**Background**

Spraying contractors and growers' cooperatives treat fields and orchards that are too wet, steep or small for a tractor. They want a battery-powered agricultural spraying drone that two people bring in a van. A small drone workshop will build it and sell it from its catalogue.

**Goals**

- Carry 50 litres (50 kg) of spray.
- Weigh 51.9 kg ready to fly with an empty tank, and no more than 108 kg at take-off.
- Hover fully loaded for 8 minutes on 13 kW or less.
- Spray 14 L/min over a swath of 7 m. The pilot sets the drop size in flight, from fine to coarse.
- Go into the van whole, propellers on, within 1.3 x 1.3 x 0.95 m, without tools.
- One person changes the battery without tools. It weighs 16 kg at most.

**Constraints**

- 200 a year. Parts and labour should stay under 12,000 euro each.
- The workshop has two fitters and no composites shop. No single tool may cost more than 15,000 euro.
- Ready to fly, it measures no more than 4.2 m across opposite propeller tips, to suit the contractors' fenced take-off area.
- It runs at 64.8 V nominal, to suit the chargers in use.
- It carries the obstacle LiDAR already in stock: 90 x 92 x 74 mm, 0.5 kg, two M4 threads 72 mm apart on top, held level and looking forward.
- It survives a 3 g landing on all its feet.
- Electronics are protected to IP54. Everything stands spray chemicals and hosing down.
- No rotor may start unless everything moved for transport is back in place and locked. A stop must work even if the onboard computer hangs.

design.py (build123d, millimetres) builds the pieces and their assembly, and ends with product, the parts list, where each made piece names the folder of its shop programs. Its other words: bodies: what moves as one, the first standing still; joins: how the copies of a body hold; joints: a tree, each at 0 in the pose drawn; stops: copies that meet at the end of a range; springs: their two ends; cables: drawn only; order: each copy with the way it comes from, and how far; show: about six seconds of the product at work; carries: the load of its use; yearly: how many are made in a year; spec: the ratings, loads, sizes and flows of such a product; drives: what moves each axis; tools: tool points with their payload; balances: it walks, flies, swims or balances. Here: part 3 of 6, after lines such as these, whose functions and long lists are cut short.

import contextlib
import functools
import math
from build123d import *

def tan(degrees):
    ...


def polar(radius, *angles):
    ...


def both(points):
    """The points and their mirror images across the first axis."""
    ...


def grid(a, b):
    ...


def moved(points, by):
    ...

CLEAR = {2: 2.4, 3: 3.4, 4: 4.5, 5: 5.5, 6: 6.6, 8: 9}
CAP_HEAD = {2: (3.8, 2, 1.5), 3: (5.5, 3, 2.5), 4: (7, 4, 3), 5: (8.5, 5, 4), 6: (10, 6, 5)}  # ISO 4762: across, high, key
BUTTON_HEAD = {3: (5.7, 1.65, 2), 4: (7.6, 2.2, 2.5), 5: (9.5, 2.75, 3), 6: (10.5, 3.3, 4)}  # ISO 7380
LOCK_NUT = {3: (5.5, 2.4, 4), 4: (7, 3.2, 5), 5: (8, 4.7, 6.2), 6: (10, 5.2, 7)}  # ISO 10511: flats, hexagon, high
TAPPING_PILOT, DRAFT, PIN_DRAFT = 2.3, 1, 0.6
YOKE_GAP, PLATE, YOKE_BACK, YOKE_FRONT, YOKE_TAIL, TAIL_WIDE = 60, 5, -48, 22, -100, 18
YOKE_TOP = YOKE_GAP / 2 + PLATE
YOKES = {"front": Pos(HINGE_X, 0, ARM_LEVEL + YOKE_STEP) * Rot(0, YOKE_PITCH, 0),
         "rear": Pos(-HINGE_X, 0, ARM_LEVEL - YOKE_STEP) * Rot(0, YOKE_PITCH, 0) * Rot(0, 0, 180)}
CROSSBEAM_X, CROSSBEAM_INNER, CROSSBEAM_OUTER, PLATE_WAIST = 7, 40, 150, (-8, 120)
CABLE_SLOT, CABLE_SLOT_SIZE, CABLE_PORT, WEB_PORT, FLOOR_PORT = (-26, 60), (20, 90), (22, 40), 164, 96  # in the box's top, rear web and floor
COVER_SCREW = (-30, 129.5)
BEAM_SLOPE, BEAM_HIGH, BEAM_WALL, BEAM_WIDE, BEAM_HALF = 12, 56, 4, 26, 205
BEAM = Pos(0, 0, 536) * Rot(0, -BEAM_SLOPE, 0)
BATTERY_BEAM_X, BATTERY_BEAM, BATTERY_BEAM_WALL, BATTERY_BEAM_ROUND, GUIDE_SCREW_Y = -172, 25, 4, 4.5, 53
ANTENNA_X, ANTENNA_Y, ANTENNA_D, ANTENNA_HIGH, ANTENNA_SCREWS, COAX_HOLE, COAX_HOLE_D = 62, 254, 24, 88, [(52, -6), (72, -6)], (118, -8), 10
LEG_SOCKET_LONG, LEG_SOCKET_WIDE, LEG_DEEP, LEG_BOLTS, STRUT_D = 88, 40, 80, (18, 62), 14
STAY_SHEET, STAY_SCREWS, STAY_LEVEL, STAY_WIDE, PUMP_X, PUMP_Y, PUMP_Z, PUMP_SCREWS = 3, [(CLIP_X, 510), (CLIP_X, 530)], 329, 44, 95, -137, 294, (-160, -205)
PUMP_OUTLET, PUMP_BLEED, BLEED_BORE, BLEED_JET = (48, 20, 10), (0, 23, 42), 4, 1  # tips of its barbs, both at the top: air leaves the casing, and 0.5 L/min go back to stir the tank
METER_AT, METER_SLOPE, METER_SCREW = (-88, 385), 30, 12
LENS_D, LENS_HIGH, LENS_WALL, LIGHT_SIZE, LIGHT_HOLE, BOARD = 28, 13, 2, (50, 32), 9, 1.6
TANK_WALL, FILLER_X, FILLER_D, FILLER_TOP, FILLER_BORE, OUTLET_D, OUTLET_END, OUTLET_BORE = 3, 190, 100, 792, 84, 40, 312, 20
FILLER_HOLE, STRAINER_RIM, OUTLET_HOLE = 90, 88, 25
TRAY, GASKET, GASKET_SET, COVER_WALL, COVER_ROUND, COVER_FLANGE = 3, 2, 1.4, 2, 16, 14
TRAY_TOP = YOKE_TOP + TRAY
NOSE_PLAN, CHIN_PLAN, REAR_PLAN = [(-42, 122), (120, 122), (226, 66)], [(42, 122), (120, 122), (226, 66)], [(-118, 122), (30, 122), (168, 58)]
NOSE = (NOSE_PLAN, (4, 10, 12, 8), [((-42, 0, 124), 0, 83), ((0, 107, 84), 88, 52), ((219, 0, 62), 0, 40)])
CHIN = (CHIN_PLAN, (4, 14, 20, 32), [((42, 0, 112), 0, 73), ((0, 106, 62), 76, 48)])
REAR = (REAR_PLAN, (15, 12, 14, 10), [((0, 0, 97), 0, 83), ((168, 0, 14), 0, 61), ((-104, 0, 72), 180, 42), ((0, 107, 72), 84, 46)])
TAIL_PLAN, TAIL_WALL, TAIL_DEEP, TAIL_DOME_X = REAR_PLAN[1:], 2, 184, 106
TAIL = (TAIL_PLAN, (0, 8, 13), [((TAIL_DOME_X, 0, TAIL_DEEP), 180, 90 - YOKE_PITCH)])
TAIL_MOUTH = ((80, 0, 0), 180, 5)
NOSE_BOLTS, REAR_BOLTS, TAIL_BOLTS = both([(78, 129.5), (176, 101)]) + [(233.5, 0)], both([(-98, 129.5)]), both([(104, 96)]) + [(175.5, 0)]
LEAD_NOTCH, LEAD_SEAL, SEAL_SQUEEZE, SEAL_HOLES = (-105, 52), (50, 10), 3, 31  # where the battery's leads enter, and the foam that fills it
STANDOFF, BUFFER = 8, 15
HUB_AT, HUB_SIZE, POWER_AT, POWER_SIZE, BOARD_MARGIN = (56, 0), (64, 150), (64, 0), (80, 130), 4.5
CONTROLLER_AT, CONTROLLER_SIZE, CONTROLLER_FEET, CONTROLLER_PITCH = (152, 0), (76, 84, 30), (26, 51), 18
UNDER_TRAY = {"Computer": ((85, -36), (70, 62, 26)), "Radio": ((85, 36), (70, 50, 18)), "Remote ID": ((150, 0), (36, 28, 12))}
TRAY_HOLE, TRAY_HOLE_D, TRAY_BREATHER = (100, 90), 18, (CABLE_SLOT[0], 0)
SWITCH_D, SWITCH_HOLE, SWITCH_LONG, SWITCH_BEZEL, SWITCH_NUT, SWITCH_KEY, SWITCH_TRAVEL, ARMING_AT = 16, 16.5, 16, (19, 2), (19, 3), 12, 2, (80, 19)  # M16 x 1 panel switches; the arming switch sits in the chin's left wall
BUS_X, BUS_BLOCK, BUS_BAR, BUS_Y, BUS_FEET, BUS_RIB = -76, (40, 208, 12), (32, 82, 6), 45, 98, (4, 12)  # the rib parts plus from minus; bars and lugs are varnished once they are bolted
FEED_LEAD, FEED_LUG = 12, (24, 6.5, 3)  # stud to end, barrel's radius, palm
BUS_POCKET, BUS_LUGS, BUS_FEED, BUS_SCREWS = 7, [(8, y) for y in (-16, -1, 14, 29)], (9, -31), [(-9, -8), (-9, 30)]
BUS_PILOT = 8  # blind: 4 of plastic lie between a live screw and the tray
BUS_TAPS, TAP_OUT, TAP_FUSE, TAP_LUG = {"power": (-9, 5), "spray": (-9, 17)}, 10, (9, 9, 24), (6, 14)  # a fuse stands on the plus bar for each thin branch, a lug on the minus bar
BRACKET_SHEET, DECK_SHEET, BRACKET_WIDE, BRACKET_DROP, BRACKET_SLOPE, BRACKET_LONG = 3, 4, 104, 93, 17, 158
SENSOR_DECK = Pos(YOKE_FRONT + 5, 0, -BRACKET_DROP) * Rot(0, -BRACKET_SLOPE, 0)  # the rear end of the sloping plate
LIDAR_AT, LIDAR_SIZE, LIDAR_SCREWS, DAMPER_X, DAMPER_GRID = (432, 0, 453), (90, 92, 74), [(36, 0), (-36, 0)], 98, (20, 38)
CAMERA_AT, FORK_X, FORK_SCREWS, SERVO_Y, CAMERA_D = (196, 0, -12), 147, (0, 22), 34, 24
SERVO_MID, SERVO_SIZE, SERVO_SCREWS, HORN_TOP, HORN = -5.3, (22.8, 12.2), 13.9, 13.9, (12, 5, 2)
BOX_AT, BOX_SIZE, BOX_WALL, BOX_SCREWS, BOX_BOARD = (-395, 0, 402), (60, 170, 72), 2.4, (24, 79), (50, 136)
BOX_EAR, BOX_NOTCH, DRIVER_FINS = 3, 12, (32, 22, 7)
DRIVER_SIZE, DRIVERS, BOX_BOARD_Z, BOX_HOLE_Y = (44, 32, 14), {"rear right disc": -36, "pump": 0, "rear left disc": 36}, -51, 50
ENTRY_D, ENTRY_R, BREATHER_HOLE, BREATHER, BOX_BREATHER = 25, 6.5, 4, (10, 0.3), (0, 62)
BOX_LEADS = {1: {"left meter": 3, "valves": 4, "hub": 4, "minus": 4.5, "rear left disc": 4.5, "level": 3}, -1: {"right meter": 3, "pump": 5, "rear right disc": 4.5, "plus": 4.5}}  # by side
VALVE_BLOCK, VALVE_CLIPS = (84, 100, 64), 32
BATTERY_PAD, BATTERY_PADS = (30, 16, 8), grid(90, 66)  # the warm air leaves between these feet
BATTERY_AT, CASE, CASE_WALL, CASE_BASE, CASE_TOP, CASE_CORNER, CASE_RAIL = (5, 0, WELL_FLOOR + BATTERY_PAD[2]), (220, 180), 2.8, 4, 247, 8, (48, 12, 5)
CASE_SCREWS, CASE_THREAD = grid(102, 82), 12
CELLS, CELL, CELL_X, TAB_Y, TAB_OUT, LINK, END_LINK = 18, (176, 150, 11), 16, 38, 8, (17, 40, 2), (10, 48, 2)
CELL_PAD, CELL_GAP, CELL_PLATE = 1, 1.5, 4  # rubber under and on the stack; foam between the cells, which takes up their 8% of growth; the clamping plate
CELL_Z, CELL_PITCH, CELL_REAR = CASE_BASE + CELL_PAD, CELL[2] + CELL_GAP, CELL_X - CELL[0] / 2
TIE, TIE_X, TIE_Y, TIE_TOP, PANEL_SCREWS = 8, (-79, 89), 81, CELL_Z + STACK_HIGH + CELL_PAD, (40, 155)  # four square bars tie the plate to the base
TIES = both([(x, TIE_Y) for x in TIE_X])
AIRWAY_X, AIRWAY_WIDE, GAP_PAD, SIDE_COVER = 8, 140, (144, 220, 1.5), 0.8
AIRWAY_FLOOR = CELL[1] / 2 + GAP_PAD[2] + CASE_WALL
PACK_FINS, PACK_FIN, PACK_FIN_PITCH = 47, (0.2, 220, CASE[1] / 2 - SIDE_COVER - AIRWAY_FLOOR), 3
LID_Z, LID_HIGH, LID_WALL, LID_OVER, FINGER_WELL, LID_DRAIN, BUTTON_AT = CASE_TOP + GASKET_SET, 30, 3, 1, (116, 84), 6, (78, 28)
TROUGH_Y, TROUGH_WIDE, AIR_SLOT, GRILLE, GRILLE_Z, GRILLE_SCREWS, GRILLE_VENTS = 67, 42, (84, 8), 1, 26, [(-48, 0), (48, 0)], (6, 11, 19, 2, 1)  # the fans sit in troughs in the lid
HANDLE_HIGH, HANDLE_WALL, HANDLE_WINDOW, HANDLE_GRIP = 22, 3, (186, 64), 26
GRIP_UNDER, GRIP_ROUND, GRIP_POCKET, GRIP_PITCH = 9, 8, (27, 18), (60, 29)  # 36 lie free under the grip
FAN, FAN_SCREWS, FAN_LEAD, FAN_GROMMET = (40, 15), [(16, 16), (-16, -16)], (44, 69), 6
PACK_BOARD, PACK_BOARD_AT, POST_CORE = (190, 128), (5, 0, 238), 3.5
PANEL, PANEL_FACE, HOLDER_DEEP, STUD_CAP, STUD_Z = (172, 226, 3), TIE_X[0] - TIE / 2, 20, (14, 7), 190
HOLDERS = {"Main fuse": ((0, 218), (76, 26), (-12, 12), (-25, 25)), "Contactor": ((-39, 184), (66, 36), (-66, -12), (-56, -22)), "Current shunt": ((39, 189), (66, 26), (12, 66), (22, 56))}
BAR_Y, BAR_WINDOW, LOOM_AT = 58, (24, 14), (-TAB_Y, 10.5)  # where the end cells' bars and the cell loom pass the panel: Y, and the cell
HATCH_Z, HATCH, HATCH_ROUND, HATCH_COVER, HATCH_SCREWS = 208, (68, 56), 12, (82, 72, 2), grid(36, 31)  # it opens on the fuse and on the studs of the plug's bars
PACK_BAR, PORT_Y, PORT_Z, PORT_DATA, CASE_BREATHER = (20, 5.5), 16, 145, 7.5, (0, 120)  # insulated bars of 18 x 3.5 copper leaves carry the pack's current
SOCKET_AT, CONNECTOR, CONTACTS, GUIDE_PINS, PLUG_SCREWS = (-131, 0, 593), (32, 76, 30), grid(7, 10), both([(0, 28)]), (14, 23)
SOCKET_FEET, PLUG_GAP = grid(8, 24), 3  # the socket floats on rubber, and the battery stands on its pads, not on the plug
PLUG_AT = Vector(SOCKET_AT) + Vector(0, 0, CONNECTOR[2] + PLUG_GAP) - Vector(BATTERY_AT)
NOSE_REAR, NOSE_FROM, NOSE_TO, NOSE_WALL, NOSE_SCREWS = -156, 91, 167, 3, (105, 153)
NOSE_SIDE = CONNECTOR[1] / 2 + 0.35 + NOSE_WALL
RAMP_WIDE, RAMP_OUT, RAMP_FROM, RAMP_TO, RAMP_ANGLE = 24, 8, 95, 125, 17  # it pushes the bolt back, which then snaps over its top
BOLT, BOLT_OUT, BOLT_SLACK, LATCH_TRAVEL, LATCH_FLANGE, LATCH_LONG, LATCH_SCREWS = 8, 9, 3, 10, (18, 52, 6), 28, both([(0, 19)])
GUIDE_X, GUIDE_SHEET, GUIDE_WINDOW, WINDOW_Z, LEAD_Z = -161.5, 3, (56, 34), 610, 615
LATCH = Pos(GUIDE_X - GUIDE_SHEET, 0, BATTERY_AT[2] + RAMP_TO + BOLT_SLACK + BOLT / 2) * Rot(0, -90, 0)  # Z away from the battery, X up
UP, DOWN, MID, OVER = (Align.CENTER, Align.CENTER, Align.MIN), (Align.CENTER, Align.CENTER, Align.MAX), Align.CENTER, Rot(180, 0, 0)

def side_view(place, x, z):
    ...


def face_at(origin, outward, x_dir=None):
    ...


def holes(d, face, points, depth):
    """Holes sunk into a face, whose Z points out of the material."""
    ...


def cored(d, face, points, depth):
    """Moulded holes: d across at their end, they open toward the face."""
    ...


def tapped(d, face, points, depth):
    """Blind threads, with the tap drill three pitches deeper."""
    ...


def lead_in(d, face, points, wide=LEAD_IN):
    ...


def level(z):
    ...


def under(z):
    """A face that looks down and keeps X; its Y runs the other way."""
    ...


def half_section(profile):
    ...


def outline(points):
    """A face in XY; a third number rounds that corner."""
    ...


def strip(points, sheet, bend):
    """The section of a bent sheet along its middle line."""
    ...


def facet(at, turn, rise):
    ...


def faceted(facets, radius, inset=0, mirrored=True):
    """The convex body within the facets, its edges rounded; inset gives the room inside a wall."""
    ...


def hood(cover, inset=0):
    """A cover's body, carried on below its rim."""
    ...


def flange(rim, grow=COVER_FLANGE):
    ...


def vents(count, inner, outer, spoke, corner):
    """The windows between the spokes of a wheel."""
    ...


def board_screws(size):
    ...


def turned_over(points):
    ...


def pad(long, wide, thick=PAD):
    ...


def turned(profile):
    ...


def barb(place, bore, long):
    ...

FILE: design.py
def make_filler_strainer():
    with BuildPart() as basket:
        revolve(half_section([(0, -90), (33, -90), (FILLER_BORE / 2 - 0.5, -2), (STRAINER_RIM / 2, -2), (STRAINER_RIM / 2, 0), (FILLER_BORE / 2 - 2, 0), (31.6, -88.5), (0, -88.5)]), Axis.Z)
        with Locations((0, 0, -50)), PolarLocations(37, 16):  # mesh windows
            Box(12, 5, 60, mode=Mode.SUBTRACT)
    return basket.part


def make_outlet_filter():
    """The head; Z from the neck's end. Its screen and the valve that the bowl holds open are left out"""
    z = PUMP_Z - OUTLET_END
    with BuildPart() as head:
        revolve(half_section([(13, -36), (19, -36, 0.5), (19, -5), (22, -5), (22, -1.5), (13, -1.5)]), Axis.Z)
        barb(Pos(0, -20, z) * Rot(90, 0, 0), 13, 22)
        with Locations((0, -15, z)):
            Cylinder(6.5, 5, rotation=(90, 0, 0), align=UP)
        holes(10, Plane.XZ.offset(42), [(0, z)], 32)
        with Locations((15, 0, z)):
            Cylinder(8, 12, rotation=(0, 90, 0), align=UP)
        holes(10, Plane.YZ.offset(27), [(0, z)], 17)
    return head.part


def grip_flutes(radius, z, high):
    with Locations((0, 0, z)), PolarLocations(radius + 2, 12):
        Cylinder(3, high, align=UP, mode=Mode.SUBTRACT)


def make_filter_nut():
    """It draws the head onto its seal at whatever angle the barb is held."""
    with BuildPart() as nut:
        revolve(half_section([(19.2, -8), (26, -8, 1), (26, 11, 1), (OUTLET_D / 2, 11), (OUTLET_D / 2, 0.5), (22.1, 0.5), (22.1, -5), (19.2, -5)]), Axis.Z)
        grip_flutes(26, -8, 19)
    return nut.part


def make_filter_bowl():
    with BuildPart() as bowl:
        revolve(half_section([(0, -58), (21, -58, 3), (23, -28), (19, -28), (19, -36), (17, -36), (17, -55), (0, -55)]), Axis.Z)
        grip_flutes(23, -58, 30)
    return bowl.part


def make_level_sensor():
    with BuildPart() as sensor:
        Cylinder(5, 10, align=DOWN)
        with BuildSketch():
            RegularPolygon(7, 6, major_radius=False)
        extrude(amount=5)
        Cylinder(5.5, 16, align=UP)
    return sensor.part


def make_pump_housing():
    """Z along the shaft toward the inlet, Y up."""
    top = STAY_LEVEL - STAY_SHEET - PUMP_Z
    with BuildPart() as pump:
        revolve(half_section([(0, -88), (27, -88, 3), (27, -6), (31, -6), (31, 22, 4), (10, 26), (0, 26)]), Axis.Z)
        with Locations((0, 0, -48)):
            with PolarLocations(27, 16):  # cooling ribs
                Box(5, 2, 60)
            Box(18, top, 66, align=(MID, Align.MIN, MID))
        barb(Pos(0, 0, 26), 13, 22)
        barb(Pos(PUMP_OUTLET) * Rot(0, 90, 0) * Pos(0, 0, -32), 13, 32)
        barb(Pos(PUMP_BLEED) * Pos(0, 0, -20), BLEED_BORE, 20)
        revolve(half_section([(0, -82), (4.05, -82), (4.05, -70), (14.6, -70), (14.6, -18), (4.05, -18), (4.05, 1), (26, 1), (26, 18), (5, 20), (5, 48), (0, 48)]), Axis.Z, mode=Mode.SUBTRACT)
        holes(10, Plane.YZ.offset(PUMP_OUTLET[0]), [PUMP_OUTLET[1:]], 44)
        holes(BLEED_BORE - 1.5, level(PUMP_BLEED[2]), [PUMP_BLEED[:2]], 20)
        holes(BLEED_JET, level(PUMP_BLEED[2]), [PUMP_BLEED[:2]], 26)
        holes(4, face_at((0, top, 0), (0, 1, 0), (1, 0, 0)), [(0, PUMP_Y - y) for y in PUMP_SCREWS], 8)
    return pump.part


def make_pump_impeller():
    with BuildPart() as impeller:
        revolve(half_section([(0, -81.8), (4, -81.8), (4, -68), (14, -68), (14, -20), (4, -20), (4, 1.5), (23, 1.5), (23, 4), (4, 5), (0, 10)]), Axis.Z)
        with BuildSketch(level(3)), PolarLocations(14, 6):
            Rectangle(17, 1.6, rotation=-35)
        extrude(amount=13)
    return impeller.part


def make_flow_meter():
    with BuildPart() as meter:
        with BuildSketch():
            RectangleRounded(42, 38, 6)
        extrude(amount=26)
        chamfer(meter.edges().group_by(Axis.Z)[-1], 3)
        for way in (1, -1):
            barb(Pos(way * 21, 0, 14) * Rot(0, way * 90, 0), 8, 18)
        holes(6, Plane.YZ.offset(39), [(0, 14)], 78)
        holes(4, under(0), [(-METER_SCREW, 0), (METER_SCREW, 0)], 7)
    return meter.part


def make_valve_block():
    """Z from the strut's underside; the inlet looks forward, the outlets sideways."""
    long, wide, high = VALVE_BLOCK
    with BuildPart() as block:
        with Locations((14, 0, 0)):
            Box(long, wide, high, align=DOWN)
        fillet(block.edges(), 5)
        barb(Pos(14 + long / 2, 0, 14 - high) * Rot(0, 90, 0), 13, 18)
        for way in (1, -1):
            barb(Pos(40, way * wide / 2, -28) * Rot(-way * 90, 0, 0), 8, 18)
        holes(6, Plane.XZ.offset(wide / 2 + 18), [(40, -28)], wide + 36)
        holes(10, Plane.YZ.offset(32 + long / 2), [(0, 14 - high)], long / 2 - 3)
        holes(10, level(-25), [(40, 0)], high - 34)
        holes(5, level(0), both([(17, VALVE_CLIPS)]), 10)
    return block.part


def make_p_clip():
    with BuildPart() as clip:
        with BuildSketch(Plane.XZ):
            with Locations((0, STRUT_D / 2 + 1)):
                Circle(STRUT_D / 2 + 1)
            Rectangle(24, 2, align=(Align.MIN, Align.MIN))
            with Locations((0, STRUT_D / 2 + 1)):
                Circle(STRUT_D / 2, mode=Mode.SUBTRACT)
        extrude(amount=6, both=True)
        holes(CLEAR[5], level(2), [(17, 0)], 2)
    return clip.part


# Covers and trays

def cover_outline(cover):
    shape = flange(cover[0])
    return (shape - Pos(LEAD_NOTCH[0] - 30, 0) * Face(Wire.make_rect(60, LEAD_NOTCH[1]).fillet_2d(6, Wire.make_rect(60, LEAD_NOTCH[1]).vertices()))).faces()[0] if cover is REAR else shape


def formed_cover(cover, screws):
    skin, room, rim = hood(cover), hood(cover, COVER_WALL), cover_outline(cover)
    with BuildPart() as shell:
        add(skin)
        split(bisect_by=Plane.XY, keep=Keep.TOP)
        extrude(rim, COVER_WALL, dir=(0, 0, 1))
        add(room, mode=Mode.SUBTRACT)
        extrude(rim, 200, dir=(0, 0, 1), mode=Mode.INTERSECT)
        holes(CLEAR[4], level(COVER_WALL), screws, COVER_WALL)
    return shell.part

def make_front_cover():
    return formed_cover(NOSE, NOSE_BOLTS + both([COVER_SCREW]))


def arming_seat():
    (x, z), y, draft = ARMING_AT, CHIN_PLAN[0][1], CHIN[1][1]
    return facet((x, z * tan(draft) - y, z), -90, draft)


def make_chin_cover():
    shell = formed_cover(CHIN, NOSE_BOLTS)
    with BuildPart() as chin:
        add(shell)
        holes(SWITCH_HOLE, arming_seat(), [(0, 0)], COVER_WALL)
    return chin.part


def make_rear_cover():
    return formed_cover(REAR, REAR_BOLTS + TAIL_BOLTS + both([COVER_SCREW]))


def fairing_skin():
    """Z down from the tray."""
    body, lip = hood(TAIL), flange(TAIL_PLAN)
    with BuildPart() as skin:
        add(body)
        split(bisect_by=Plane.XY, keep=Keep.TOP)
        extrude(lip, TAIL_WALL, dir=(0, 0, 1))
        split(bisect_by=facet(*TAIL_MOUTH), keep=Keep.BOTTOM)
    return skin.part


def make_tail_fairing():
    skin, room = fairing_skin(), hood(TAIL, TAIL_WALL)
    with BuildPart() as fairing:
        add(skin)
        add(room, mode=Mode.SUBTRACT)
        holes(CLEAR[4], level(TAIL_WALL), TAIL_BOLTS, TAIL_WALL)
        holes(CLEAR[6], facet(*TAIL[2][0]), [(0, 0)], TAIL_WALL + 1)
    return fairing.part


def gasket(rim, screws):
    outer, inner = flange(rim), flange(rim, 1)
    with BuildPart() as seal:
        extrude(outer, GASKET, dir=(0, 0, 1))
        extrude(inner, GASKET, dir=(0, 0, 1), mode=Mode.SUBTRACT)
        holes(CLEAR[4], level(GASKET), screws, GASKET)
    return seal.part


def make_front_gasket():
    return gasket(NOSE_PLAN, NOSE_BOLTS + both([COVER_SCREW]))


def make_chin_gasket():
    return gasket(CHIN_PLAN, NOSE_BOLTS)


def make_rear_gasket():
    return gasket(REAR_PLAN, REAR_BOLTS + TAIL_BOLTS + both([COVER_SCREW]))


def lead_seal_place():
    """It leans with the rear cover's wall, and its foot presses on the tray and against the gasket."""
    return YOKES["rear"] * Pos(REAR_PLAN[0][0] - COVER_WALL, 0, TRAY_TOP) * Rot(0, REAR[1][0], 0) * Location(Plane.YZ)


def make_lead_seal():
    """Y up from the tray."""
    high, thick = LEAD_SEAL
    with BuildPart() as seal:
        with BuildSketch():
            Rectangle(LEAD_NOTCH[1] + 2 * SEAL_SQUEEZE, high, align=(MID, Align.MIN))
        extrude(amount=thick)
        holes(FEED_LEAD, level(thick), [(way * (BUS_Y + BUS_FEED[1]), SEAL_HOLES) for way in (1, -1)], thick)
        holes(3, level(thick), [(0, SEAL_HOLES)], thick)
    return seal.part


def unit_screws(name):
    at, size = UNDER_TRAY[name]
    return moved([(-size[0] / 2 + 7, 0), (size[0] / 2 - 7, 0)], at)


def tray(rim, drilled):
    shape = flange(rim)
    with BuildPart() as plate:
        extrude(shape, TRAY, dir=(0, 0, 1))
        for d, points in drilled + [(CLEAR[4], both([COVER_SCREW])), (CLEAR[5], both([(CROSSBEAM_X, CROSSBEAM_INNER)])), (BREATHER_HOLE, [TRAY_BREATHER])]:
            holes(d, level(TRAY), points, TRAY)
        with BuildSketch(), Locations(*both([CABLE_SLOT])):
            SlotOverall(*CABLE_SLOT_SIZE[::-1], rotation=90)
        extrude(amount=TRAY, mode=Mode.SUBTRACT)
    return plate.part


def tray_entry(leads):
    """A membrane that snaps into a tray's slot and is pierced for each lead; Z from the tray's top."""
    wide, long = CABLE_SLOT_SIZE
    with BuildPart() as entry:
        for lip, z, high in ((1, -TRAY - 1.5, 1.5), (0.1, -TRAY, TRAY), (2, 0, 2)):
            with BuildSketch(level(z)):
                SlotOverall(long + 2 * lip, wide + 2 * lip, rotation=90)
            extrude(amount=high)
        for d, y in leads.values():
            holes(d - 0.2, level(2), [(0, y - CABLE_SLOT[1])], TRAY + 4)
    return entry.part


def make_front_tray():
    return tray(NOSE_PLAN, [(CLEAR[4], NOSE_BOLTS), (3, moved(board_screws(HUB_SIZE), HUB_AT)), (CLEAR[4], moved(grid(*CONTROLLER_FEET), CONTROLLER_AT)),
                            (CLEAR[3], [p for name in UNDER_TRAY for p in unit_screws(name)]), (TRAY_HOLE_D, both([TRAY_HOLE]))])


def make_rear_tray():
    return tray(REAR_PLAN, [(CLEAR[4], REAR_BOLTS + TAIL_BOLTS), (3, moved(board_screws(POWER_SIZE), POWER_AT)), (CLEAR[4], both([(BUS_X, BUS_FEET)]))])


# Electrics

def bare_board(size):
    with BuildPart() as board:
        with BuildSketch():
            RectangleRounded(*size, 3)
        extrude(amount=BOARD)
        holes(3.2, level(BOARD), board_screws(size), BOARD)
    return board.part


def make_signal_board():
    return bare_board(HUB_SIZE)


def make_power_board():
    return bare_board(POWER_SIZE)


def make_spray_board():
    return bare_board(BOX_BOARD)


def make_battery_board():
    return bare_board(PACK_BOARD)


def bus_bar_place(side):
    """The minus bar is the plus bar turned over."""
    return Pos(0, side * BUS_Y, BUS_BLOCK[2] + BUS_BAR[2] / 2) * Rot(90 - side * 90, 0, 0)


def make_bus_bar():
    with BuildPart() as bar:
        with BuildSketch():
            RectangleRounded(*BUS_BAR[:2], 3)
        extrude(amount=BUS_BAR[2] / 2, both=True)
        holes(5, level(BUS_BAR[2] / 2), BUS_LUGS, BUS_BAR[2])
        holes(6, level(BUS_BAR[2] / 2), [BUS_FEED], BUS_BAR[2])
        holes(4, level(BUS_BAR[2] / 2), BUS_TAPS.values(), BUS_BAR[2])
        holes(CLEAR[3], level(BUS_BAR[2] / 2), BUS_SCREWS, BUS_BAR[2])
    return bar.part


def make_bus_block():
    top = level(BUS_BLOCK[2])
    with BuildPart() as block:
        Box(*BUS_BLOCK, align=UP)
        with Locations(top):
            Box(BUS_BLOCK[0], *BUS_RIB, align=UP)
        holes(BUS_POCKET, top, both(moved([*BUS_LUGS, BUS_FEED, *BUS_TAPS.values()], (0, BUS_Y))), 4)
        holes(TAPPING_PILOT, top, both(moved(BUS_SCREWS, (0, BUS_Y))), BUS_PILOT)
        holes(CLEAR[4], top, both([(0, BUS_FEET)]), BUS_BLOCK[2])
    return block.part


def upright_terminal(fuse):
    """Its lead leaves upward, beside the screw."""
    with BuildPart() as terminal:
        with BuildSketch(), Locations((-TAP_OUT / 2, 0)):
            SlotCenterToCenter(TAP_OUT, 9)
        extrude(amount=1.2)
        with Locations((-TAP_OUT, 0, 0)):
            Box(*TAP_FUSE, align=UP) if fuse else Cylinder(TAP_LUG[0] / 2, TAP_LUG[1], align=UP)
        Cylinder(CLEAR[4] / 2, 4, mode=Mode.SUBTRACT)
    return terminal.part


def make_flight_controller():
    long, wide, high = CONTROLLER_SIZE
    with BuildPart() as case:
        with BuildSketch():
            RectangleRounded(2 * CONTROLLER_FEET[0] + 12, 2 * CONTROLLER_FEET[1] + 12, 6)
        extrude(amount=3)
        with BuildSketch():
            RectangleRounded(long, wide, 8)
        extrude(amount=high)
        with Locations((10, 0, high)), GridLocations(0, 7, 1, 10):  # fins
            Box(long - 20, 4, 8, align=DOWN, mode=Mode.SUBTRACT)
        with Locations((-long / 2, 0, 13)), GridLocations(0, CONTROLLER_PITCH, 1, 4):  # sealed plugs
            Cylinder(6, 10, rotation=(0, -90, 0), align=UP)
        holes(CLEAR[4], level(3), grid(*CONTROLLER_FEET), 3)
    return case.part


def module(name):
    """A boxed unit that hangs under the tray."""
    at, (long, wide, high) = UNDER_TRAY[name]
    with BuildPart() as case:
        with BuildSketch():
            RectangleRounded(long, wide, 4)
        extrude(amount=-high)
        with Locations((0, 0, -high)), GridLocations(0, 6, 1, int(wide / 6) - 1):
            Box(long, 3, high / 5, align=UP, mode=Mode.SUBTRACT)
        holes(3, level(0), moved(unit_screws(name), (-at[0], -at[1])), 7)
    return case.part


def panel_switch(bore, deep):
    """An O-ring under its bezel seals it; Z out from the wall."""
    across, high = SWITCH_BEZEL
    return turned([(0, -SWITCH_LONG), (SWITCH_D / 2, -SWITCH_LONG, 0.5), (SWITCH_D / 2, 0), (across / 2, 0), (across / 2, high, 0.6), (bore / 2, high), (bore / 2, high - deep), (0, high - deep)])


def make_arming_key():
    r, top = SWITCH_KEY / 2 - 0.05, SWITCH_BEZEL[1] + SWITCH_TRAVEL
    return turned([(0, -SWITCH_TRAVEL), (r, -SWITCH_TRAVEL), (r, top, 0.5), (0, top)])


def make_switch_nut():
    with BuildPart() as nut:
        with BuildSketch():
            RegularPolygon(SWITCH_NUT[0] / 2, 6, major_radius=False)
            Circle(SWITCH_D / 2, mode=Mode.SUBTRACT)
        extrude(amount=SWITCH_NUT[1])
    return nut.part


def make_rtk_antenna():
    with BuildPart() as antenna:
        Cone(ANTENNA_D / 2, ANTENNA_D / 2 - 1, ANTENNA_HIGH, align=UP)
        fillet(antenna.edges().sort_by(Axis.Z)[-1], 7)
        Cylinder(3, 12, align=DOWN)
    return antenna.part


def make_radio_antenna():
    with BuildPart() as dome:
        Cylinder(20, 50, align=UP)
        fillet(dome.edges().sort_by(Axis.Z)[-1], 15)
        Cylinder(3, 11, align=DOWN)
    return dome.part


def hanging_bracket(points, wide, sheet):
    """A Z of sheet under a yoke's crossbeam."""
    return Plane.XZ * strip([(-8, -YOKE_TOP - sheet / 2), (YOKE_FRONT + 5, -YOKE_TOP - sheet / 2), *points], sheet, 2 * sheet - 3), wide / 2


def deck_top():
    return Plane(SENSOR_DECK).offset(DECK_SHEET / 2)


def make_sensor_bracket():
    section, half = hanging_bracket([side_view(SENSOR_DECK, x, 0) for x in (0, BRACKET_LONG)], BRACKET_WIDE, DECK_SHEET)
    with BuildPart() as bracket:
        extrude(section, half, both=True)
        holes(CLEAR[5], level(-YOKE_TOP), both([(CROSSBEAM_X, CROSSBEAM_INNER)]), DECK_SHEET)
        holes(CLEAR[4], deck_top(), moved(grid(*DAMPER_GRID), (DAMPER_X, 0)) + both([(FORK_X, FORK_SCREWS[1])]), DECK_SHEET)
    return bracket.part


def pedestal_top():
    return Pos(*LIDAR_AT).inverse() * YOKES["front"] * SENSOR_DECK * Pos(DAMPER_X, 0, -DECK_SHEET / 2 - BUFFER)


def ears(seat, middle, tip, sheet):
    """Sections of two ears that stand on a seat and bend up into cheeks."""
    return [Location(seat) * (Plane.YZ * strip([(side * middle, 4 * sheet), (side * middle, sheet / 2), (side * tip, sheet / 2)], sheet, sheet)) for side in (1, -1)]


def make_lidar_pedestal():
    """Z from the LiDAR's top."""
    sheet, top, middle, foot, head = BRACKET_SHEET, pedestal_top() * OVER, 24, LIDAR_SIZE[0] / 2 - 2, DAMPER_GRID[0] + 7
    floor = Plane.YZ * strip([(-middle, 3 * sheet), (-middle, sheet / 2), (middle, sheet / 2), (middle, 3 * sheet)], sheet, sheet)
    cheek = outline([(-foot, 3 * sheet), (foot, 3 * sheet), (head + 3, 6 * sheet, 8), *(side_view(top, x, 4 * sheet) for x in (head, -head)), (-head - 3, 6 * sheet, 8)])
    cheeks, tabs = [Plane.XZ.offset(y + sheet / 2) * cheek for y in (middle, -middle)], ears(Plane(top), middle, DAMPER_GRID[1] + 7, sheet)
    with BuildPart() as pedestal:
        extrude(floor, foot, both=True)
        extrude(cheeks, sheet, dir=(0, 1, 0))
        extrude(tabs, head, both=True)
        holes(CLEAR[4], Plane(top).offset(sheet), grid(*DAMPER_GRID), sheet)
        holes(CLEAR[4], level(sheet), LIDAR_SCREWS, sheet)
    return pedestal.part


def make_lidar():
    long, wide, high = LIDAR_SIZE
    with BuildPart() as case:
        Box(long, wide, high, align=DOWN)
        fillet(case.edges(), 6)
        with BuildSketch(Plane.YZ.offset(long / 2)), Locations((0, -high / 2)):  # window
            RectangleRounded(wide - 22, high - 24, 8)
        extrude(amount=-2, mode=Mode.SUBTRACT)
        with Locations((-long / 2, 0, -high / 2)), GridLocations(0, 8, 1, 9):  # fins
            Box(12, 4, high - 16, mode=Mode.SUBTRACT)
        holes(4, level(0), LIDAR_SCREWS, 8)
    return case.part


def make_lidar_window():
    with BuildPart() as glass:
        with BuildSketch(Plane.YZ.offset(LIDAR_SIZE[0] / 2)), Locations((0, -LIDAR_SIZE[2] / 2)):
            RectangleRounded(LIDAR_SIZE[1] - 22, LIDAR_SIZE[2] - 24, 8)
        extrude(amount=-2)
    return glass.part


def servo_place():
    """In the sensor deck's frame; the servo's shaft points at the camera."""
    return Pos(*CAMERA_AT) * Pos(0, -SERVO_Y, 0) * Rot(-90, 0, 0)


def make_camera_fork():
    under_deck = -DECK_SHEET / 2
    cheek = Plane.XZ.offset(SERVO_Y) * outline([(FORK_X - 9, under_deck), (FORK_X - 9, -14, 4), (CAMERA_AT[0] - 26, -23, 8), (CAMERA_AT[0] + 14, -23, 5), (CAMERA_AT[0] + 14, under_deck, 5)])
    with BuildPart() as fork:
        with Locations((FORK_X, -5, under_deck)):
            Box(18, 2 * SERVO_Y, 5, align=DOWN)
        extrude(cheek, 5, dir=(0, -1, 0))
        holes(CLEAR[4], level(under_deck), both([(FORK_X, FORK_SCREWS[1])]), 5)
        with Locations(servo_place()), Locations((SERVO_MID, 0, 0)):
            Box(SERVO_SIZE[0] + 0.5, SERVO_SIZE[1] + 0.5, 5, align=DOWN, mode=Mode.SUBTRACT)
        holes(1.7, Plane(servo_place()), [(SERVO_MID + w * SERVO_SCREWS, 0) for w in (1, -1)], 5)
    return fork.part


def make_servo_case():
    with BuildPart() as case:
        with Locations((SERVO_MID, 0, -15.9)):
            Box(*SERVO_SIZE, 22.7, align=UP)
        with BuildSketch(), Locations((SERVO_MID, 0)):
            RectangleRounded(32.3, SERVO_SIZE[1], 1)
        extrude(amount=2.5)
        Cylinder(5.8, 10.8, align=UP)
        holes(2.3, level(2.5), [(SERVO_MID + w * SERVO_SCREWS, 0) for w in (1, -1)], 2.5)
        holes(4.9, level(10.8), [(0, 0)], 4)
    return case.part


def make_servo_output():
    with BuildPart() as output:
        with Locations((0, 0, 6.9)):
            Cylinder(2.4, 7, align=UP)
        with Locations((0, 0, HORN_TOP)):
            Box(*HORN, align=DOWN)
        holes(2, level(HORN_TOP), [(0, 0)], 5)
    return output.part


def make_camera_cradle():
    """In the servo's frame; the camera looks along X."""
    with BuildPart() as cradle:
        with Locations((0, 0, 11.2)):
            Cylinder(6, 10, align=UP)
        with Locations((0, 0, SERVO_Y)):
            Cylinder(CAMERA_D / 2 + 2.5, 20, rotation=(0, 90, 0))
            Cylinder(CAMERA_D / 2 + 0.1, 20, rotation=(0, 90, 0), mode=Mode.SUBTRACT)
        with Locations((0, 0, HORN_TOP)):  # the servo's horn drives this slot
            Box(HORN[0] + 2, HORN[1] + 0.2, 4, align=DOWN, mode=Mode.SUBTRACT)
        holes(CLEAR[2], level(17), [(0, 0)], 4)
        holes(4.6, level(SERVO_Y + CAMERA_D), [(0, 0)], SERVO_Y + CAMERA_D - 16)
    return cradle.part


def make_camera():
    with BuildPart() as camera:
        revolve(half_section([(0, -15), (CAMERA_D / 2, -15, 2), (CAMERA_D / 2, 10), (CAMERA_D / 2 + 1.5, 10), (CAMERA_D / 2 + 1.5, 16, 1), (8, 16), (7, 14), (0, 15)]), Axis.Z)
    return camera.part


def box_place():
    """The top of the spray box's gasket, which lies level, seen from the rear yoke."""
    return YOKES["rear"].inverse() * Pos(*BOX_AT) * Pos(0, 0, GASKET_SET) * Rot(0, 0, 180)


def make_box_bracket():
    lid = box_place() * Pos(0, 0, BRACKET_SHEET / 2)
    start, end = side_view(lid, 0, 0), side_view(lid, BOX_SIZE[0] / 2, 0)
    knee = (YOKE_FRONT + 5, start[1] + (YOKE_FRONT + 5 - start[0]) * (end[1] - start[1]) / (end[0] - start[0]))
    section, half = hanging_bracket([knee, end], BOX_SIZE[1], BRACKET_SHEET)
    top = Plane(box_place()).offset(BRACKET_SHEET)
    with BuildPart() as bracket:
        extrude(section, half, both=True)
        holes(CLEAR[5], level(-YOKE_TOP), both([(CROSSBEAM_X, CROSSBEAM_INNER)]), BRACKET_SHEET)
        holes(CLEAR[3], top, grid(*BOX_SCREWS), BRACKET_SHEET)
        holes(ENTRY_D, top, both([(0, BOX_HOLE_Y)]), BRACKET_SHEET)
    return bracket.part


def box_body(inset=0):
    """Notched at its corners, under four ears."""
    long, wide, high = BOX_SIZE
    with BuildPart() as body:
        with BuildSketch():
            RectangleRounded(long - 2 * inset, wide - 2 * inset, 6 - inset)
        extrude(amount=inset - high, taper=DRAFT)
        with BuildSketch(level(0 if inset else -BOX_EAR)), Locations(*grid(long / 2, wide / 2)):
            RectangleRounded(2 * (BOX_NOTCH + inset), 2 * (BOX_NOTCH + inset), 3 + inset)
        extrude(amount=-high, taper=-DRAFT, mode=Mode.SUBTRACT)
    return body.part


def make_spray_box():
    skin, room, floor = box_body(), box_body(BOX_WALL), BOX_WALL - BOX_SIZE[2]
    with BuildPart() as box:
        add(skin)
        add(room, mode=Mode.SUBTRACT)
        with BuildSketch(level(floor)), Locations(*board_screws(BOX_BOARD)):
            Circle(3.4)
        extrude(amount=BOX_BOARD_Z - floor, taper=DRAFT)
        with BuildSketch(level(floor)), Locations(*[(0, y) for y in DRIVERS.values()]):  # the drivers' fins stand out into the rotor wash
            RectangleRounded(DRIVER_FINS[0] + 2, DRIVER_FINS[1] + 2, 2)
        extrude(amount=-BOX_WALL, taper=-DRAFT, mode=Mode.SUBTRACT)
        holes(BREATHER_HOLE, level(floor), [BOX_BREATHER], BOX_WALL)
        holes(CLEAR[3], level(0), grid(*BOX_SCREWS), BOX_EAR)
        holes(TAPPING_PILOT, level(BOX_BOARD_Z), board_screws(BOX_BOARD), 9)
        cored(POST_CORE, under(-BOX_SIZE[2]), board_screws(BOX_BOARD), 10)
    return box.part


def make_box_gasket():
    long, wide, high = BOX_SIZE
    with BuildPart() as seal:
        with BuildSketch():
            RectangleRounded(long, wide, 6)
            RectangleRounded(long - 10, wide - 2 * BOX_NOTCH - 8, 2, mode=Mode.SUBTRACT)
            RectangleRounded(long - 2 * BOX_NOTCH - 8, wide - 10, 2, mode=Mode.SUBTRACT)
        extrude(amount=GASKET)
        holes(CLEAR[3], level(GASKET), grid(*BOX_SCREWS), GASKET)
    return seal.part


def box_entry(side):
    """Each lead's place in that side's cable entry."""
    leads = BOX_LEADS[side]
    return dict(zip(leads, polar(ENTRY_R, *(side * 360 * k / len(leads) for k in range(len(leads))))))


def cable_entry(sheet, leads, bar=None):
    """A membrane that snaps into the sheet and is pierced for each lead: (diameter, place)."""
    r = ENTRY_D / 2
    with BuildPart() as entry:
        revolve(half_section([(0, -sheet - 1.5), (r + 1, -sheet - 1.5, 0.6), (r + 1, -sheet), (r + 0.1, -sheet), (r + 0.1, 0), (r + 2, 0), (r + 2, 2, 0.6), (0, 2)]), Axis.Z)
        with BuildSketch():
            for d, place in leads:
                with Locations(place):
                    Circle(d / 2 - 0.1)
            if bar:
                SlotOverall(*bar)
        extrude(amount=sheet + 2, both=True, mode=Mode.SUBTRACT)
    return entry.part


def make_box_entry(side):
    return cable_entry(BRACKET_SHEET, [(BOX_LEADS[side][name], place) for name, place in box_entry(side).items()])


def make_motor_driver():
    with BuildPart() as driver:
        with BuildSketch():
            RectangleRounded(*DRIVER_SIZE[:2], 3)
        extrude(amount=DRIVER_SIZE[2])
        with GridLocations((DRIVER_FINS[0] - 2) / 6, 0, 7, 1):
            Box(2, *DRIVER_FINS[1:], align=DOWN)
    return driver.part


# Battery

def case_section(inset=0, railed=True):
    x, y = CASE[0] / 2, CASE[1] / 2
    rail, wide, high = CASE_RAIL
    rails = [p for middle in (rail, -rail) for p in ((-x, middle + wide / 2), (-x - high, middle + wide / 2), (-x - high, middle - wide / 2), (-x, middle - wide / 2))]
    front, rear = (AIRWAY_X + way * (AIRWAY_WIDE / 2 + inset) for way in (1, -1))
    airway = [(front, y - inset), (front, AIRWAY_FLOOR - inset), (rear, AIRWAY_FLOOR - inset), (rear, y - inset)]
    a, b = x - 12.5, y - 12.5  # solid corners take the screws
    corner = [(x - inset, b), (a, b, 4), (a, y - inset)] if inset else [(x, y, CASE_CORNER)]
    half = corner + airway + [(-p, q, *r) for p, q, *r in corner[::-1]]
    return outline(half + rails * (railed and not inset) + [(p, -q, *r) for p, q, *r in half[::-1]])


def case_rear():
    return face_at((-CASE[0] / 2 - CASE_RAIL[2], 0, 0), (-1, 0, 0), (0, -1, 0))


def case_wall():
    return case_rear().offset(-CASE_RAIL[2])


def hatch_seat():
    return Plane(Location(case_wall()) * Pos(0, HATCH_Z))


def airway(side):
    """The floor that a side's fins are bonded to."""
    return face_at((AIRWAY_X, side * AIRWAY_FLOOR, (CASE_BASE + CASE_TOP) / 2), (0, side, 0), (1, 0, 0))


def make_battery_case():
    outer, inner = (level(CASE_BASE) * case_section(inset) for inset in (0, CASE_WALL))
    wall = case_wall()
    with BuildPart() as case:
        extrude(outer, CASE_TOP - CASE_BASE, dir=(0, 0, 1))
        extrude(inner, CASE_TOP - CASE_BASE, dir=(0, 0, 1), mode=Mode.SUBTRACT)
        tapped(4, level(CASE_TOP), CASE_SCREWS, CASE_THREAD)
        tapped(4, under(CASE_BASE), CASE_SCREWS, CASE_THREAD)
        holes(4, case_rear(), [(w * CASE_RAIL[0], z) for w in (1, -1) for z in NOSE_SCREWS], CASE_RAIL[2] + CASE_WALL)
        holes(ENTRY_D, wall, [(w * PORT_Y, PORT_Z) for w in (1, -1)], CASE_WALL)
        holes(CLEAR[4], wall, [CASE_BREATHER], CASE_WALL)
        holes(3, hatch_seat(), HATCH_SCREWS, CASE_WALL)  # screws through this wall are set in sealant
        with BuildSketch(hatch_seat()):
            RectangleRounded(*HATCH, HATCH_ROUND)
        extrude(amount=-CASE_WALL, mode=Mode.SUBTRACT)
    return case.part


def hatch_sheet(thick, opening=None):
    with BuildPart() as sheet:
        with BuildSketch():
            RectangleRounded(*HATCH_COVER[:2], 5)
            if opening:
                RectangleRounded(*opening, HATCH_ROUND, mode=Mode.SUBTRACT)
        extrude(amount=thick)
        holes(CLEAR[3], level(thick), HATCH_SCREWS, thick)
    return sheet.part


def make_hatch_cover():
    return hatch_sheet(HATCH_COVER[2])


def make_hatch_gasket():
    return hatch_sheet(GASKET, HATCH)


def make_cooling_fins():
    """A strip folded to a square wave; Y runs with the air."""
    sheet, long, high = PACK_FIN
    with BuildPart() as fins:
        Box((PACK_FINS - 1) * PACK_FIN_PITCH + sheet, long, high, align=UP)
        with Locations(*[((k + 1 - PACK_FINS / 2) * PACK_FIN_PITCH, 0, sheet * (k % 2)) for k in range(PACK_FINS - 1)]):
            Box(PACK_FIN_PITCH - sheet, long, high - sheet, align=UP, mode=Mode.SUBTRACT)
    return fins.part


def make_side_cover():
    return pad(AIRWAY_WIDE - 0.6, CASE_TOP - CASE_BASE - 0.6, SIDE_COVER)


def panel_face():
    """The terminal panel's front, which lies on the rear tie bars; its first axis is -Y, its second Z."""
    return face_at((PANEL_FACE, 0, 0), (-1, 0, 0), (0, -1, 0))


def holder_screws(name):
    (y, z), size, screws, studs = HOLDERS[name]
    return [(-across, max(z, STUD_Z)) for across in screws]


def holder(name):
    """On the panel's face. Two screws hold it from behind, and a cap is pushed onto each of its two studs."""
    (y, z), size, screws, studs = HOLDERS[name]
    cap, deep = STUD_CAP
    with BuildPart() as unit:
        with Locations((-y, z, 0)):
            Box(*size, HOLDER_DEEP, align=UP)
        chamfer(unit.edges().group_by(Axis.Z)[-1], 1)
        with BuildSketch(level(HOLDER_DEEP)), Locations(*[(-across, max(z, STUD_Z)) for across in studs]):
            Circle(cap / 2 + 1)
            Circle(cap / 2, mode=Mode.SUBTRACT)
        extrude(amount=-deep, mode=Mode.SUBTRACT)
        holes(4, under(0), turned_over(holder_screws(name)), 9)
    return unit.part


def cell_level(k):
    return CELL_Z + CELL[2] / 2 + k * CELL_PITCH


def end_levels():
    """Of the links on the lowest and the highest tab; they keep away from base and plate."""
    inward = END_LINK[0] / 2 - 2
    return cell_level(0) + inward, cell_level(CELLS - 1) - inward


def make_terminal_panel():
    wide, high, thick = PANEL
    with BuildPart() as panel:
        with BuildSketch():
            with Locations((0, CELL_Z + high / 2)):
                RectangleRounded(wide, high, 3)
            with Locations(*[(-BAR_Y, z + 2 * way) for z, way in zip(end_levels(), (1, -1))], (-LOOM_AT[0], cell_level(LOOM_AT[1]))):
                RectangleRounded(*BAR_WINDOW, 3, mode=Mode.SUBTRACT)
        extrude(amount=thick)
        holes(CLEAR[4], level(thick), [p for name in HOLDERS for p in holder_screws(name)], thick)
        holes(CLEAR[3], level(thick), [(way * TIE_Y, z) for way in (1, -1) for z in PANEL_SCREWS], thick)
    return panel.part


def make_tie_bar():
    long = TIE_TOP - CASE_BASE
    with BuildPart() as bar:
        Box(TIE, TIE, long, align=UP)
        for face in (under(0), level(long)):
            tapped(4, face, [(0, 0)], CASE_THREAD)
        holes(3, Plane.YZ.offset(TIE / 2), [(0, z - CASE_BASE) for z in PANEL_SCREWS], TIE)
    return bar.part


def make_battery_base():
    shape = case_section(railed=False)
    with BuildPart() as base:
        extrude(shape, CASE_BASE, dir=(0, 0, 1))
        holes(CLEAR[4], level(CASE_BASE), CASE_SCREWS + TIES, CASE_BASE)
    return base.part


def make_battery_pad():
    return pad(*BATTERY_PAD)


def make_cell_pad():
    return pad(*CELL[:2], CELL_PAD)


def make_cell_plate():
    """Its four ears reach round the airways to the tie bars."""
    (rear, front), side, tip, nose = TIE_X, CELL[1] / 2, TIE_Y + 5, CELL_X + CELL[0] / 2
    half = [(nose, side - 2, 3), (front + 7, side, 1), (front + 7, tip, 3), (front - 7, tip, 3), (front - 7, side, 1), (rear + 12, side, 1), (rear + 12, tip, 3), (rear - 4, tip, 3),
            (rear - 4, side - 2, 3), (CELL_REAR, side - 22, 10)]
    shape = outline(half + [(x, -y, r) for x, y, r in half[::-1]])
    with BuildPart() as plate:
        extrude(shape, CELL_PLATE, dir=(0, 0, 1))
        holes(CLEAR[4], level(CELL_PLATE), TIES, CELL_PLATE)
    return plate.part


def make_pouch_cell():
    with BuildPart() as cell:
        Box(*CELL)
        chamfer(cell.edges().filter_by(Axis.Z), 4)
        with Locations((-CELL[0] / 2, TAB_Y, 0), (-CELL[0] / 2, -TAB_Y, 0)):  # folded tabs
            Box(TAB_OUT, LINK[1] - 4, 4, align=(Align.MAX, MID, MID))
    return cell.part


def make_cell_link():
    return pad(*LINK)


def make_end_link():
    """A flexible bar's pressed end is brazed to it before it is soldered to the tab."""
    return pad(*END_LINK)


def case_plan(grow):
    x, y, r = CASE[0] / 2 + grow, CASE[1] / 2 + grow, CASE_CORNER + grow
    return outline([(x, y, r), (-x, y, r), (-x, -y, r), (x, -y, r)])


def make_lid_gasket():
    outer, inner = case_plan(LID_OVER), case_section(CASE_WALL + 1.2)
    with BuildPart() as seal:
        extrude(outer, GASKET, dir=(0, 0, 1))
        extrude(inner, GASKET, dir=(0, 0, 1), mode=Mode.SUBTRACT)
        with Locations(*both([(AIRWAY_X, AIR_SLOT[0])])):
            Box(AIRWAY_WIDE, AIR_SLOT[1], GASKET, align=UP, mode=Mode.SUBTRACT)
        holes(CLEAR[4], level(GASKET), CASE_SCREWS, GASKET)
    return seal.part


def grille_posts():
    return both(moved(GRILLE_SCREWS, (AIRWAY_X, TROUGH_Y)))


def lid_body(inset=0):
    """Z from its rim. The fingers pass under the grip in its well, which drains forward; a trough on each side leads a fan's air down to the fins."""
    rim, floor = case_plan(LID_OVER - inset), level(LID_WALL - inset)
    with BuildPart() as body:
        extrude(rim, LID_HIGH - inset, taper=DRAFT)
        with BuildSketch(floor):
            RectangleRounded(FINGER_WELL[0] + 2 * inset, FINGER_WELL[1] + 2 * inset, 6 + inset)
        extrude(amount=LID_HIGH, taper=-DRAFT, mode=Mode.SUBTRACT)
        with BuildSketch(floor):
            Rectangle(CASE[0], LID_DRAIN + 2 * inset, align=(Align.MIN, MID))
        extrude(amount=LID_HIGH, taper=-DRAFT, mode=Mode.SUBTRACT)
        with BuildSketch(floor), Locations(*both([(AIRWAY_X, TROUGH_Y)])):
            RectangleRounded(AIRWAY_WIDE + 2 * inset, TROUGH_WIDE + 2 * inset, 2 + inset)
        extrude(amount=LID_HIGH, taper=-DRAFT, mode=Mode.SUBTRACT)
        if not inset:
            with BuildSketch(floor), Locations(*both([(AIRWAY_X, AIR_SLOT[0])])):
                RectangleRounded(AIRWAY_WIDE, AIR_SLOT[1], 2)
            extrude(amount=-LID_WALL, taper=DRAFT, mode=Mode.SUBTRACT)
            with BuildSketch(floor), Locations(*grille_posts()):
                Circle(3.5)
            extrude(amount=GRILLE_Z - LID_WALL, taper=PIN_DRAFT)
    return body.part


def pack_board_screws():
    return moved(board_screws(PACK_BOARD), PACK_BOARD_AT)


def make_battery_lid():
    deck, posts, board = LID_HIGH - LID_WALL, pack_board_screws(), PACK_BOARD_AT[2] + BOARD - LID_Z
    skin, room = lid_body(), lid_body(LID_WALL)
    with BuildPart() as lid:
        add(skin)
        add(room, mode=Mode.SUBTRACT)
        for points, r, end in ((CASE_SCREWS, 4.4, 0), (posts, 3.7, board)):  # screw bosses, posts of the board
            with BuildSketch(level(deck)), Locations(*points):
                Circle(r)
            extrude(amount=end - deck, taper=PIN_DRAFT)
        cored(CLEAR[4], under(0), CASE_SCREWS, LID_HIGH)
        cored(POST_CORE, level(LID_HIGH), posts, LID_HIGH - board - 12)
        cored(POST_CORE, under(0), grille_posts(), GRILLE_Z - 12)
        holes(TAPPING_PILOT, under(board), posts, 9)
        holes(TAPPING_PILOT, level(GRILLE_Z), grille_posts(), 9.5)
        holes(FAN_GROMMET, level(LID_WALL), both([FAN_LEAD]), LID_WALL)
        holes(SWITCH_HOLE, level(LID_HIGH), [BUTTON_AT], LID_WALL)
    return lid.part


def make_fan_grille():
    """It shuts a trough, and the fan hangs under it."""
    windows = vents(*GRILLE_VENTS)
    with BuildPart() as grille:
        with BuildSketch():
            RectangleRounded(AIRWAY_WIDE, TROUGH_WIDE, 2)
        extrude(amount=GRILLE)
        extrude(windows, GRILLE, dir=(0, 0, 1), mode=Mode.SUBTRACT)
        holes(CLEAR[3], level(GRILLE), FAN_SCREWS + GRILLE_SCREWS, GRILLE)
    return grille.part

def handle_body(inset=0):
    """Z from the lid's top: a frame with a grip across the finger well, and four screw wells."""
    rim = case_plan(LID_OVER - 0.5 - inset)
    with BuildPart() as body:
        extrude(rim, HANDLE_HIGH - inset, taper=2 * DRAFT)
        with BuildSketch(), GridLocations(0, HANDLE_WINDOW[1] + HANDLE_GRIP, 1, 2):
            RectangleRounded(HANDLE_WINDOW[0] + 2 * inset, HANDLE_WINDOW[1] + 2 * inset, 14 + inset)
        extrude(amount=HANDLE_HIGH, taper=-3 * DRAFT, mode=Mode.SUBTRACT)
        if not inset:
            fillet(body.edges().group_by(Axis.Z)[-1], 2)
            with BuildSketch(level(HANDLE_HIGH)), GridLocations(GRIP_PITCH[0], 0, 2, 1), GridLocations(GRIP_PITCH[1], 0, 2, 1):  # the grip is cored from above
                Rectangle(*GRIP_POCKET)
            extrude(amount=GRIP_UNDER + HANDLE_WALL - HANDLE_HIGH, taper=DRAFT, mode=Mode.SUBTRACT)
            fillet(body.edges().filter_by(Axis.X).filter_by_position(Axis.Z, GRIP_UNDER, GRIP_UNDER + HANDLE_WALL + 1), GRIP_ROUND - HANDLE_WALL)
        else:
            Box(FINGER_WELL[0] + 2 * inset, 2 * HANDLE_GRIP, HANDLE_HIGH, align=UP, mode=Mode.SUBTRACT)
        with BuildSketch(level(HANDLE_WALL - inset)), Locations(*CASE_SCREWS):
            Circle(5.3 + inset)
        extrude(amount=HANDLE_HIGH, taper=-DRAFT, mode=Mode.SUBTRACT)
    return body.part


def finger_room():
    """What is cut from the grip to leave its underside round."""
    with BuildPart() as room:
        with BuildSketch():
            Rectangle(FINGER_WELL[0], 2 * HANDLE_GRIP)
        extrude(amount=GRIP_UNDER + GRIP_ROUND, taper=DRAFT)
        with BuildSketch(Plane.YZ), Locations((0, GRIP_UNDER)):
            RectangleRounded(HANDLE_GRIP, HANDLE_HIGH, GRIP_ROUND, align=(MID, Align.MIN))
        extrude(amount=FINGER_WELL[0], both=True, mode=Mode.SUBTRACT)
    return room.part


def make_battery_handle():
    skin, room, fingers = handle_body(), handle_body(HANDLE_WALL), finger_room()
    with BuildPart() as handle:
        add(skin)
        add([room, fingers], mode=Mode.SUBTRACT)
        holes(CLEAR[4], level(HANDLE_WALL), CASE_SCREWS, HANDLE_WALL)
    return handle.part


def make_fan_frame():
    with BuildPart() as frame:
        with BuildSketch():
            RectangleRounded(FAN[0], FAN[0], 4)
            Circle(FAN[0] / 2 - 1.5, mode=Mode.SUBTRACT)
        extrude(amount=FAN[1])
        with BuildSketch():
            Circle(10)
            with PolarLocations(14, 3):
                Rectangle(11, 2)
        extrude(amount=1.6)
        Cylinder(1.5, 7, align=UP)
        holes(3, level(FAN[1]), grid(*FAN_SCREWS[0]), FAN[1])
    return frame.part


def make_fan_rotor():
    with BuildPart() as rotor:
        with Locations((0, 0, FAN[1] / 2 + 0.5)):
            Cylinder(10, FAN[1] - 2.6)
            with PolarLocations(13.3, 7):
                Box(8.2, 11, 0.8, rotation=(55, 0, 0))
        holes(3.1, level(7.1), [(0, 0)], 6)
    return rotor.part


def nose_body(inset=0):
    """A hood behind the case, open toward it and below, with the latch's ramp on its back."""
    back, rear = case_rear().origin.X, NOSE_REAR
    shell = faceted([((rear, 0, 0), 180, 0), ((PLUG_AT.X, NOSE_SIDE, 0), 90 + PIN_DRAFT, 0), ((back, 0, NOSE_TO), 180, 90 - DRAFT), ((rear, 0, NOSE_TO - 16), 180, 45),
                     ((0, 0, 0), 0, 0), ((0, 0, 0), 0, -90)], NOSE_WALL + 0.3, inset)
    ramp = faceted([((rear - RAMP_OUT, 0, 0), 180, 0), ((rear, 0, RAMP_TO), 180, 90 - DRAFT), ((rear, 0, RAMP_FROM), 180, -RAMP_ANGLE), ((rear, RAMP_WIDE / 2, 0), 90 + DRAFT, 0),
                    ((PLUG_AT.X, 0, 0), 0, 0)], inset + 0.8, inset)
    return shell + ramp


def nose_skin():
    body = nose_body()
    with BuildPart() as skin:
        add(body)
        with BuildSketch(case_rear()), Locations((0, (NOSE_FROM + NOSE_TO) / 2 - 2)):
            RectangleRounded(2 * CASE_RAIL[0] + 14, NOSE_TO - NOSE_FROM + 8, 4)
        extrude(amount=NOSE_WALL)
        split(bisect_by=case_rear(), keep=Keep.TOP)
        split(bisect_by=facet((case_rear().origin.X, 0, NOSE_FROM), 180, 3 * DRAFT - 90), keep=Keep.BOTTOM)
    return skin.part


def plug_screws(side):
    """The face that a side's screws bear on, and their places."""
    middle = PLUG_AT + Vector(0, side * NOSE_SIDE, 0)
    return face_at(middle, (0, side, 0), (0, 0, 1)), [(z, 0) for z in PLUG_SCREWS]


def make_battery_nose():
    skin, room = nose_skin(), nose_body(NOSE_WALL)
    with BuildPart() as nose:
        add(skin)
        add(room, mode=Mode.SUBTRACT)
        holes(CLEAR[4], case_rear().offset(NOSE_WALL), [(w * CASE_RAIL[0], z) for w in (1, -1) for z in NOSE_SCREWS], NOSE_WALL)
        for face, points in map(plug_screws, (1, -1)):
            holes(CLEAR[4], face.offset(1), points, NOSE_WALL + 2)
    return nose.part


def plug_side(way):
    return face_at((0, way * CONNECTOR[1] / 2, 0), (0, way, 0), (0, 0, 1))


def make_battery_plug():
    with BuildPart() as plug:
        Box(*CONNECTOR, align=UP)
        holes(8, under(0), CONTACTS, 21)
        holes(6.2, under(0), GUIDE_PINS, 28)
        lead_in(6.2, under(0), GUIDE_PINS, 3)
        for way in (1, -1):
            holes(4, plug_side(way), [(z, 0) for z in PLUG_SCREWS], 6)
    return plug.part


def make_battery_socket():
    with BuildPart() as socket:
        Box(*CONNECTOR, align=UP)
        with Locations(level(CONNECTOR[2])):
            with Locations(*CONTACTS):
                Cylinder(3.98, 20, align=UP)
            with Locations(*GUIDE_PINS):
                Cylinder(3, 27, align=UP)
        chamfer(socket.edges().group_by(Axis.Z)[-1], 2)
        holes(4, under(0), SOCKET_FEET, 13)
    return socket.part


def guide_seat():
    return Plane(BEAM * Pos(BATTERY_BEAM_X, 0, BEAM_WALL - BEAM_HIGH / 2 + BATTERY_BEAM))


def guide_window():
    return Plane.YZ.offset(GUIDE_X - GUIDE_SHEET) * Pos(0, WINDOW_Z)


def make_battery_guide():
    """A channel on two ears, with a shelf for the socket and a seat for the latch."""
    sheet, seat, half, shelf, middle = GUIDE_SHEET, guide_seat(), BATTERY_BEAM / 2 - 1, SOCKET_AT[2] - BUFFER, CONNECTOR[1] / 2
    web, edge, low, high = GUIDE_X - sheet / 2, GUIDE_X - 3 * sheet, shelf + 2 * sheet, LATCH.position.Z + 13
    rear, front = (side_view(Location(seat), x, 4 * sheet) for x in (-half, half))
    channel = level(low) * strip([(edge, -middle), (web, -middle), (web, middle), (edge, middle)], sheet, sheet)
    step = Plane.XZ * strip([(web, low), (web, shelf - sheet / 2), (SOCKET_AT[0] + CONNECTOR[0] / 2, shelf - sheet / 2)], sheet, sheet)
    cheek = outline([rear, front, (edge, low), (edge, high), (edge - 8, high, 5), (edge - 18, shelf + 14, 20)])
    cheeks, tabs = [Plane.XZ.offset(y + sheet / 2) * cheek for y in (middle, -middle)], ears(seat, middle, GUIDE_SCREW_Y + 8, sheet)
    with BuildPart() as guide:
        extrude(channel, high - low, dir=(0, 0, 1))
        extrude(step, SOCKET_FEET[0][1] + BUFFER / 2, both=True)
        extrude(cheeks, sheet, dir=(0, 1, 0))
        extrude(tabs, half, both=True)
        with BuildSketch(guide_window()):  # the socket's leads pass here
            RectangleRounded(*GUIDE_WINDOW, 6)
        extrude(amount=sheet, mode=Mode.SUBTRACT)
        holes(CLEAR[4], seat.offset(sheet), both([(0, GUIDE_SCREW_Y)]), sheet)
        holes(CLEAR[4], level(shelf), moved(SOCKET_FEET, SOCKET_AT), sheet)
        holes(CLEAR[4], Plane(LATCH), LATCH_SCREWS, sheet)
        holes(1.5 * BOLT, Plane(LATCH), [(0, 0)], sheet)
    return guide.part


def make_plunger_body():
    with BuildPart() as body:
        with BuildSketch():
            RectangleRounded(*LATCH_FLANGE[:2], 6)
        extrude(amount=LATCH_FLANGE[2])
        Cylinder(LATCH_FLANGE[0] / 2, LATCH_LONG, align=UP)
        Box(BOLT + 0.1, BOLT + 0.1, LATCH_LONG, align=UP, mode=Mode.SUBTRACT)
        holes(4, under(0), LATCH_SCREWS, LATCH_FLANGE[2])
    return body.part


def make_plunger_pin():
    """A square bolt, bevelled on top; its knob has no rest position."""
    r, tip = BOLT / 2, -GUIDE_SHEET - BOLT_OUT
    bolt = Plane.XZ * outline([(-r, LATCH_LONG), (-r, tip), (2 - r, tip), (r, tip + BOLT - 2), (r, LATCH_LONG)])
    with BuildPart() as pin:
        extrude(bolt, r, both=True)
        revolve(half_section([(r, z + LATCH_LONG, *cut) for r, z, *cut in ((0, 0), (6.5, 0), (6.5, 14), (12, 18), (12, 25, 2), (0, 25))]), Axis.Z)
    return pin.part


# Standard parts

def socket_screw(d, long, across, high, key, top):
    with BuildPart() as screw:
        revolve(half_section([(0, -long), (d / 2, -long), (d / 2, 0), (across / 2, 0), *top, (0, high)]), Axis.Z)
        with BuildSketch(level(high)):
            RegularPolygon(key / 2, 6, major_radius=False)
        extrude(amount=-high * 0.55, mode=Mode.SUBTRACT)
    return screw.part


def cap_screw(d, long):
    across, high, key = CAP_HEAD[d]
    return socket_screw(d, long, across, high, key, [(across / 2, high, high / 10)])


def button_screw(d, long):
    across, high, key = BUTTON_HEAD[d]
    return socket_screw(d, long, across, high, key, [(across / 2, high * 0.15), (across * 0.44, high * 0.45), (across * 0.27, high)])


def set_screw(d, long):
    with BuildPart() as screw:
        revolve(half_section([(0, -long), (d / 2, -long, 0.6), (d / 2, 0), (0, 0)]), Axis.Z)
        with BuildSketch():
            RegularPolygon(d / 4, 6, major_radius=False)
        extrude(amount=-0.6 * d, mode=Mode.SUBTRACT)
    return screw.part


def tapping_screw(d, long):
    with BuildPart() as screw:
        revolve(half_section([(0, -long), (0.1 * d, -long), (d / 2, 0.8 * d - long), (d / 2, 0), (0.95 * d, 0), (0.95 * d, 0.48 * d), (0.62 * d, 0.83 * d), (0, 0.83 * d)]), Axis.Z)
        with Locations((0, 0, 0.83 * d)), PolarLocations(0, 2, 0, 180):
            Box(d, d / 4, d / 2, align=DOWN, mode=Mode.SUBTRACT)
    return screw.part


def dowel(d, long):  # ISO 2338
    return turned([(0, 0), (d / 2, 0, d / 10), (d / 2, long, d / 10), (0, long)])


def spring_pin(d, long):  # ISO 8752, as its holes close it; its slit is left out
    return turned([(0.3 * d, 0), (d / 2, 0, d / 10), (d / 2, long, d / 10), (0.3 * d, long)])


def lock_nut(d):
    flats, hexagon, high = LOCK_NUT[d]
    with BuildPart() as nut:
        with BuildSketch():
            RegularPolygon(flats / 2, 6, major_radius=False)
        extrude(amount=hexagon)
        Cylinder(flats * 0.46, high, align=UP)
        Cylinder(d / 2, high, align=UP, mode=Mode.SUBTRACT)
    return nut.part
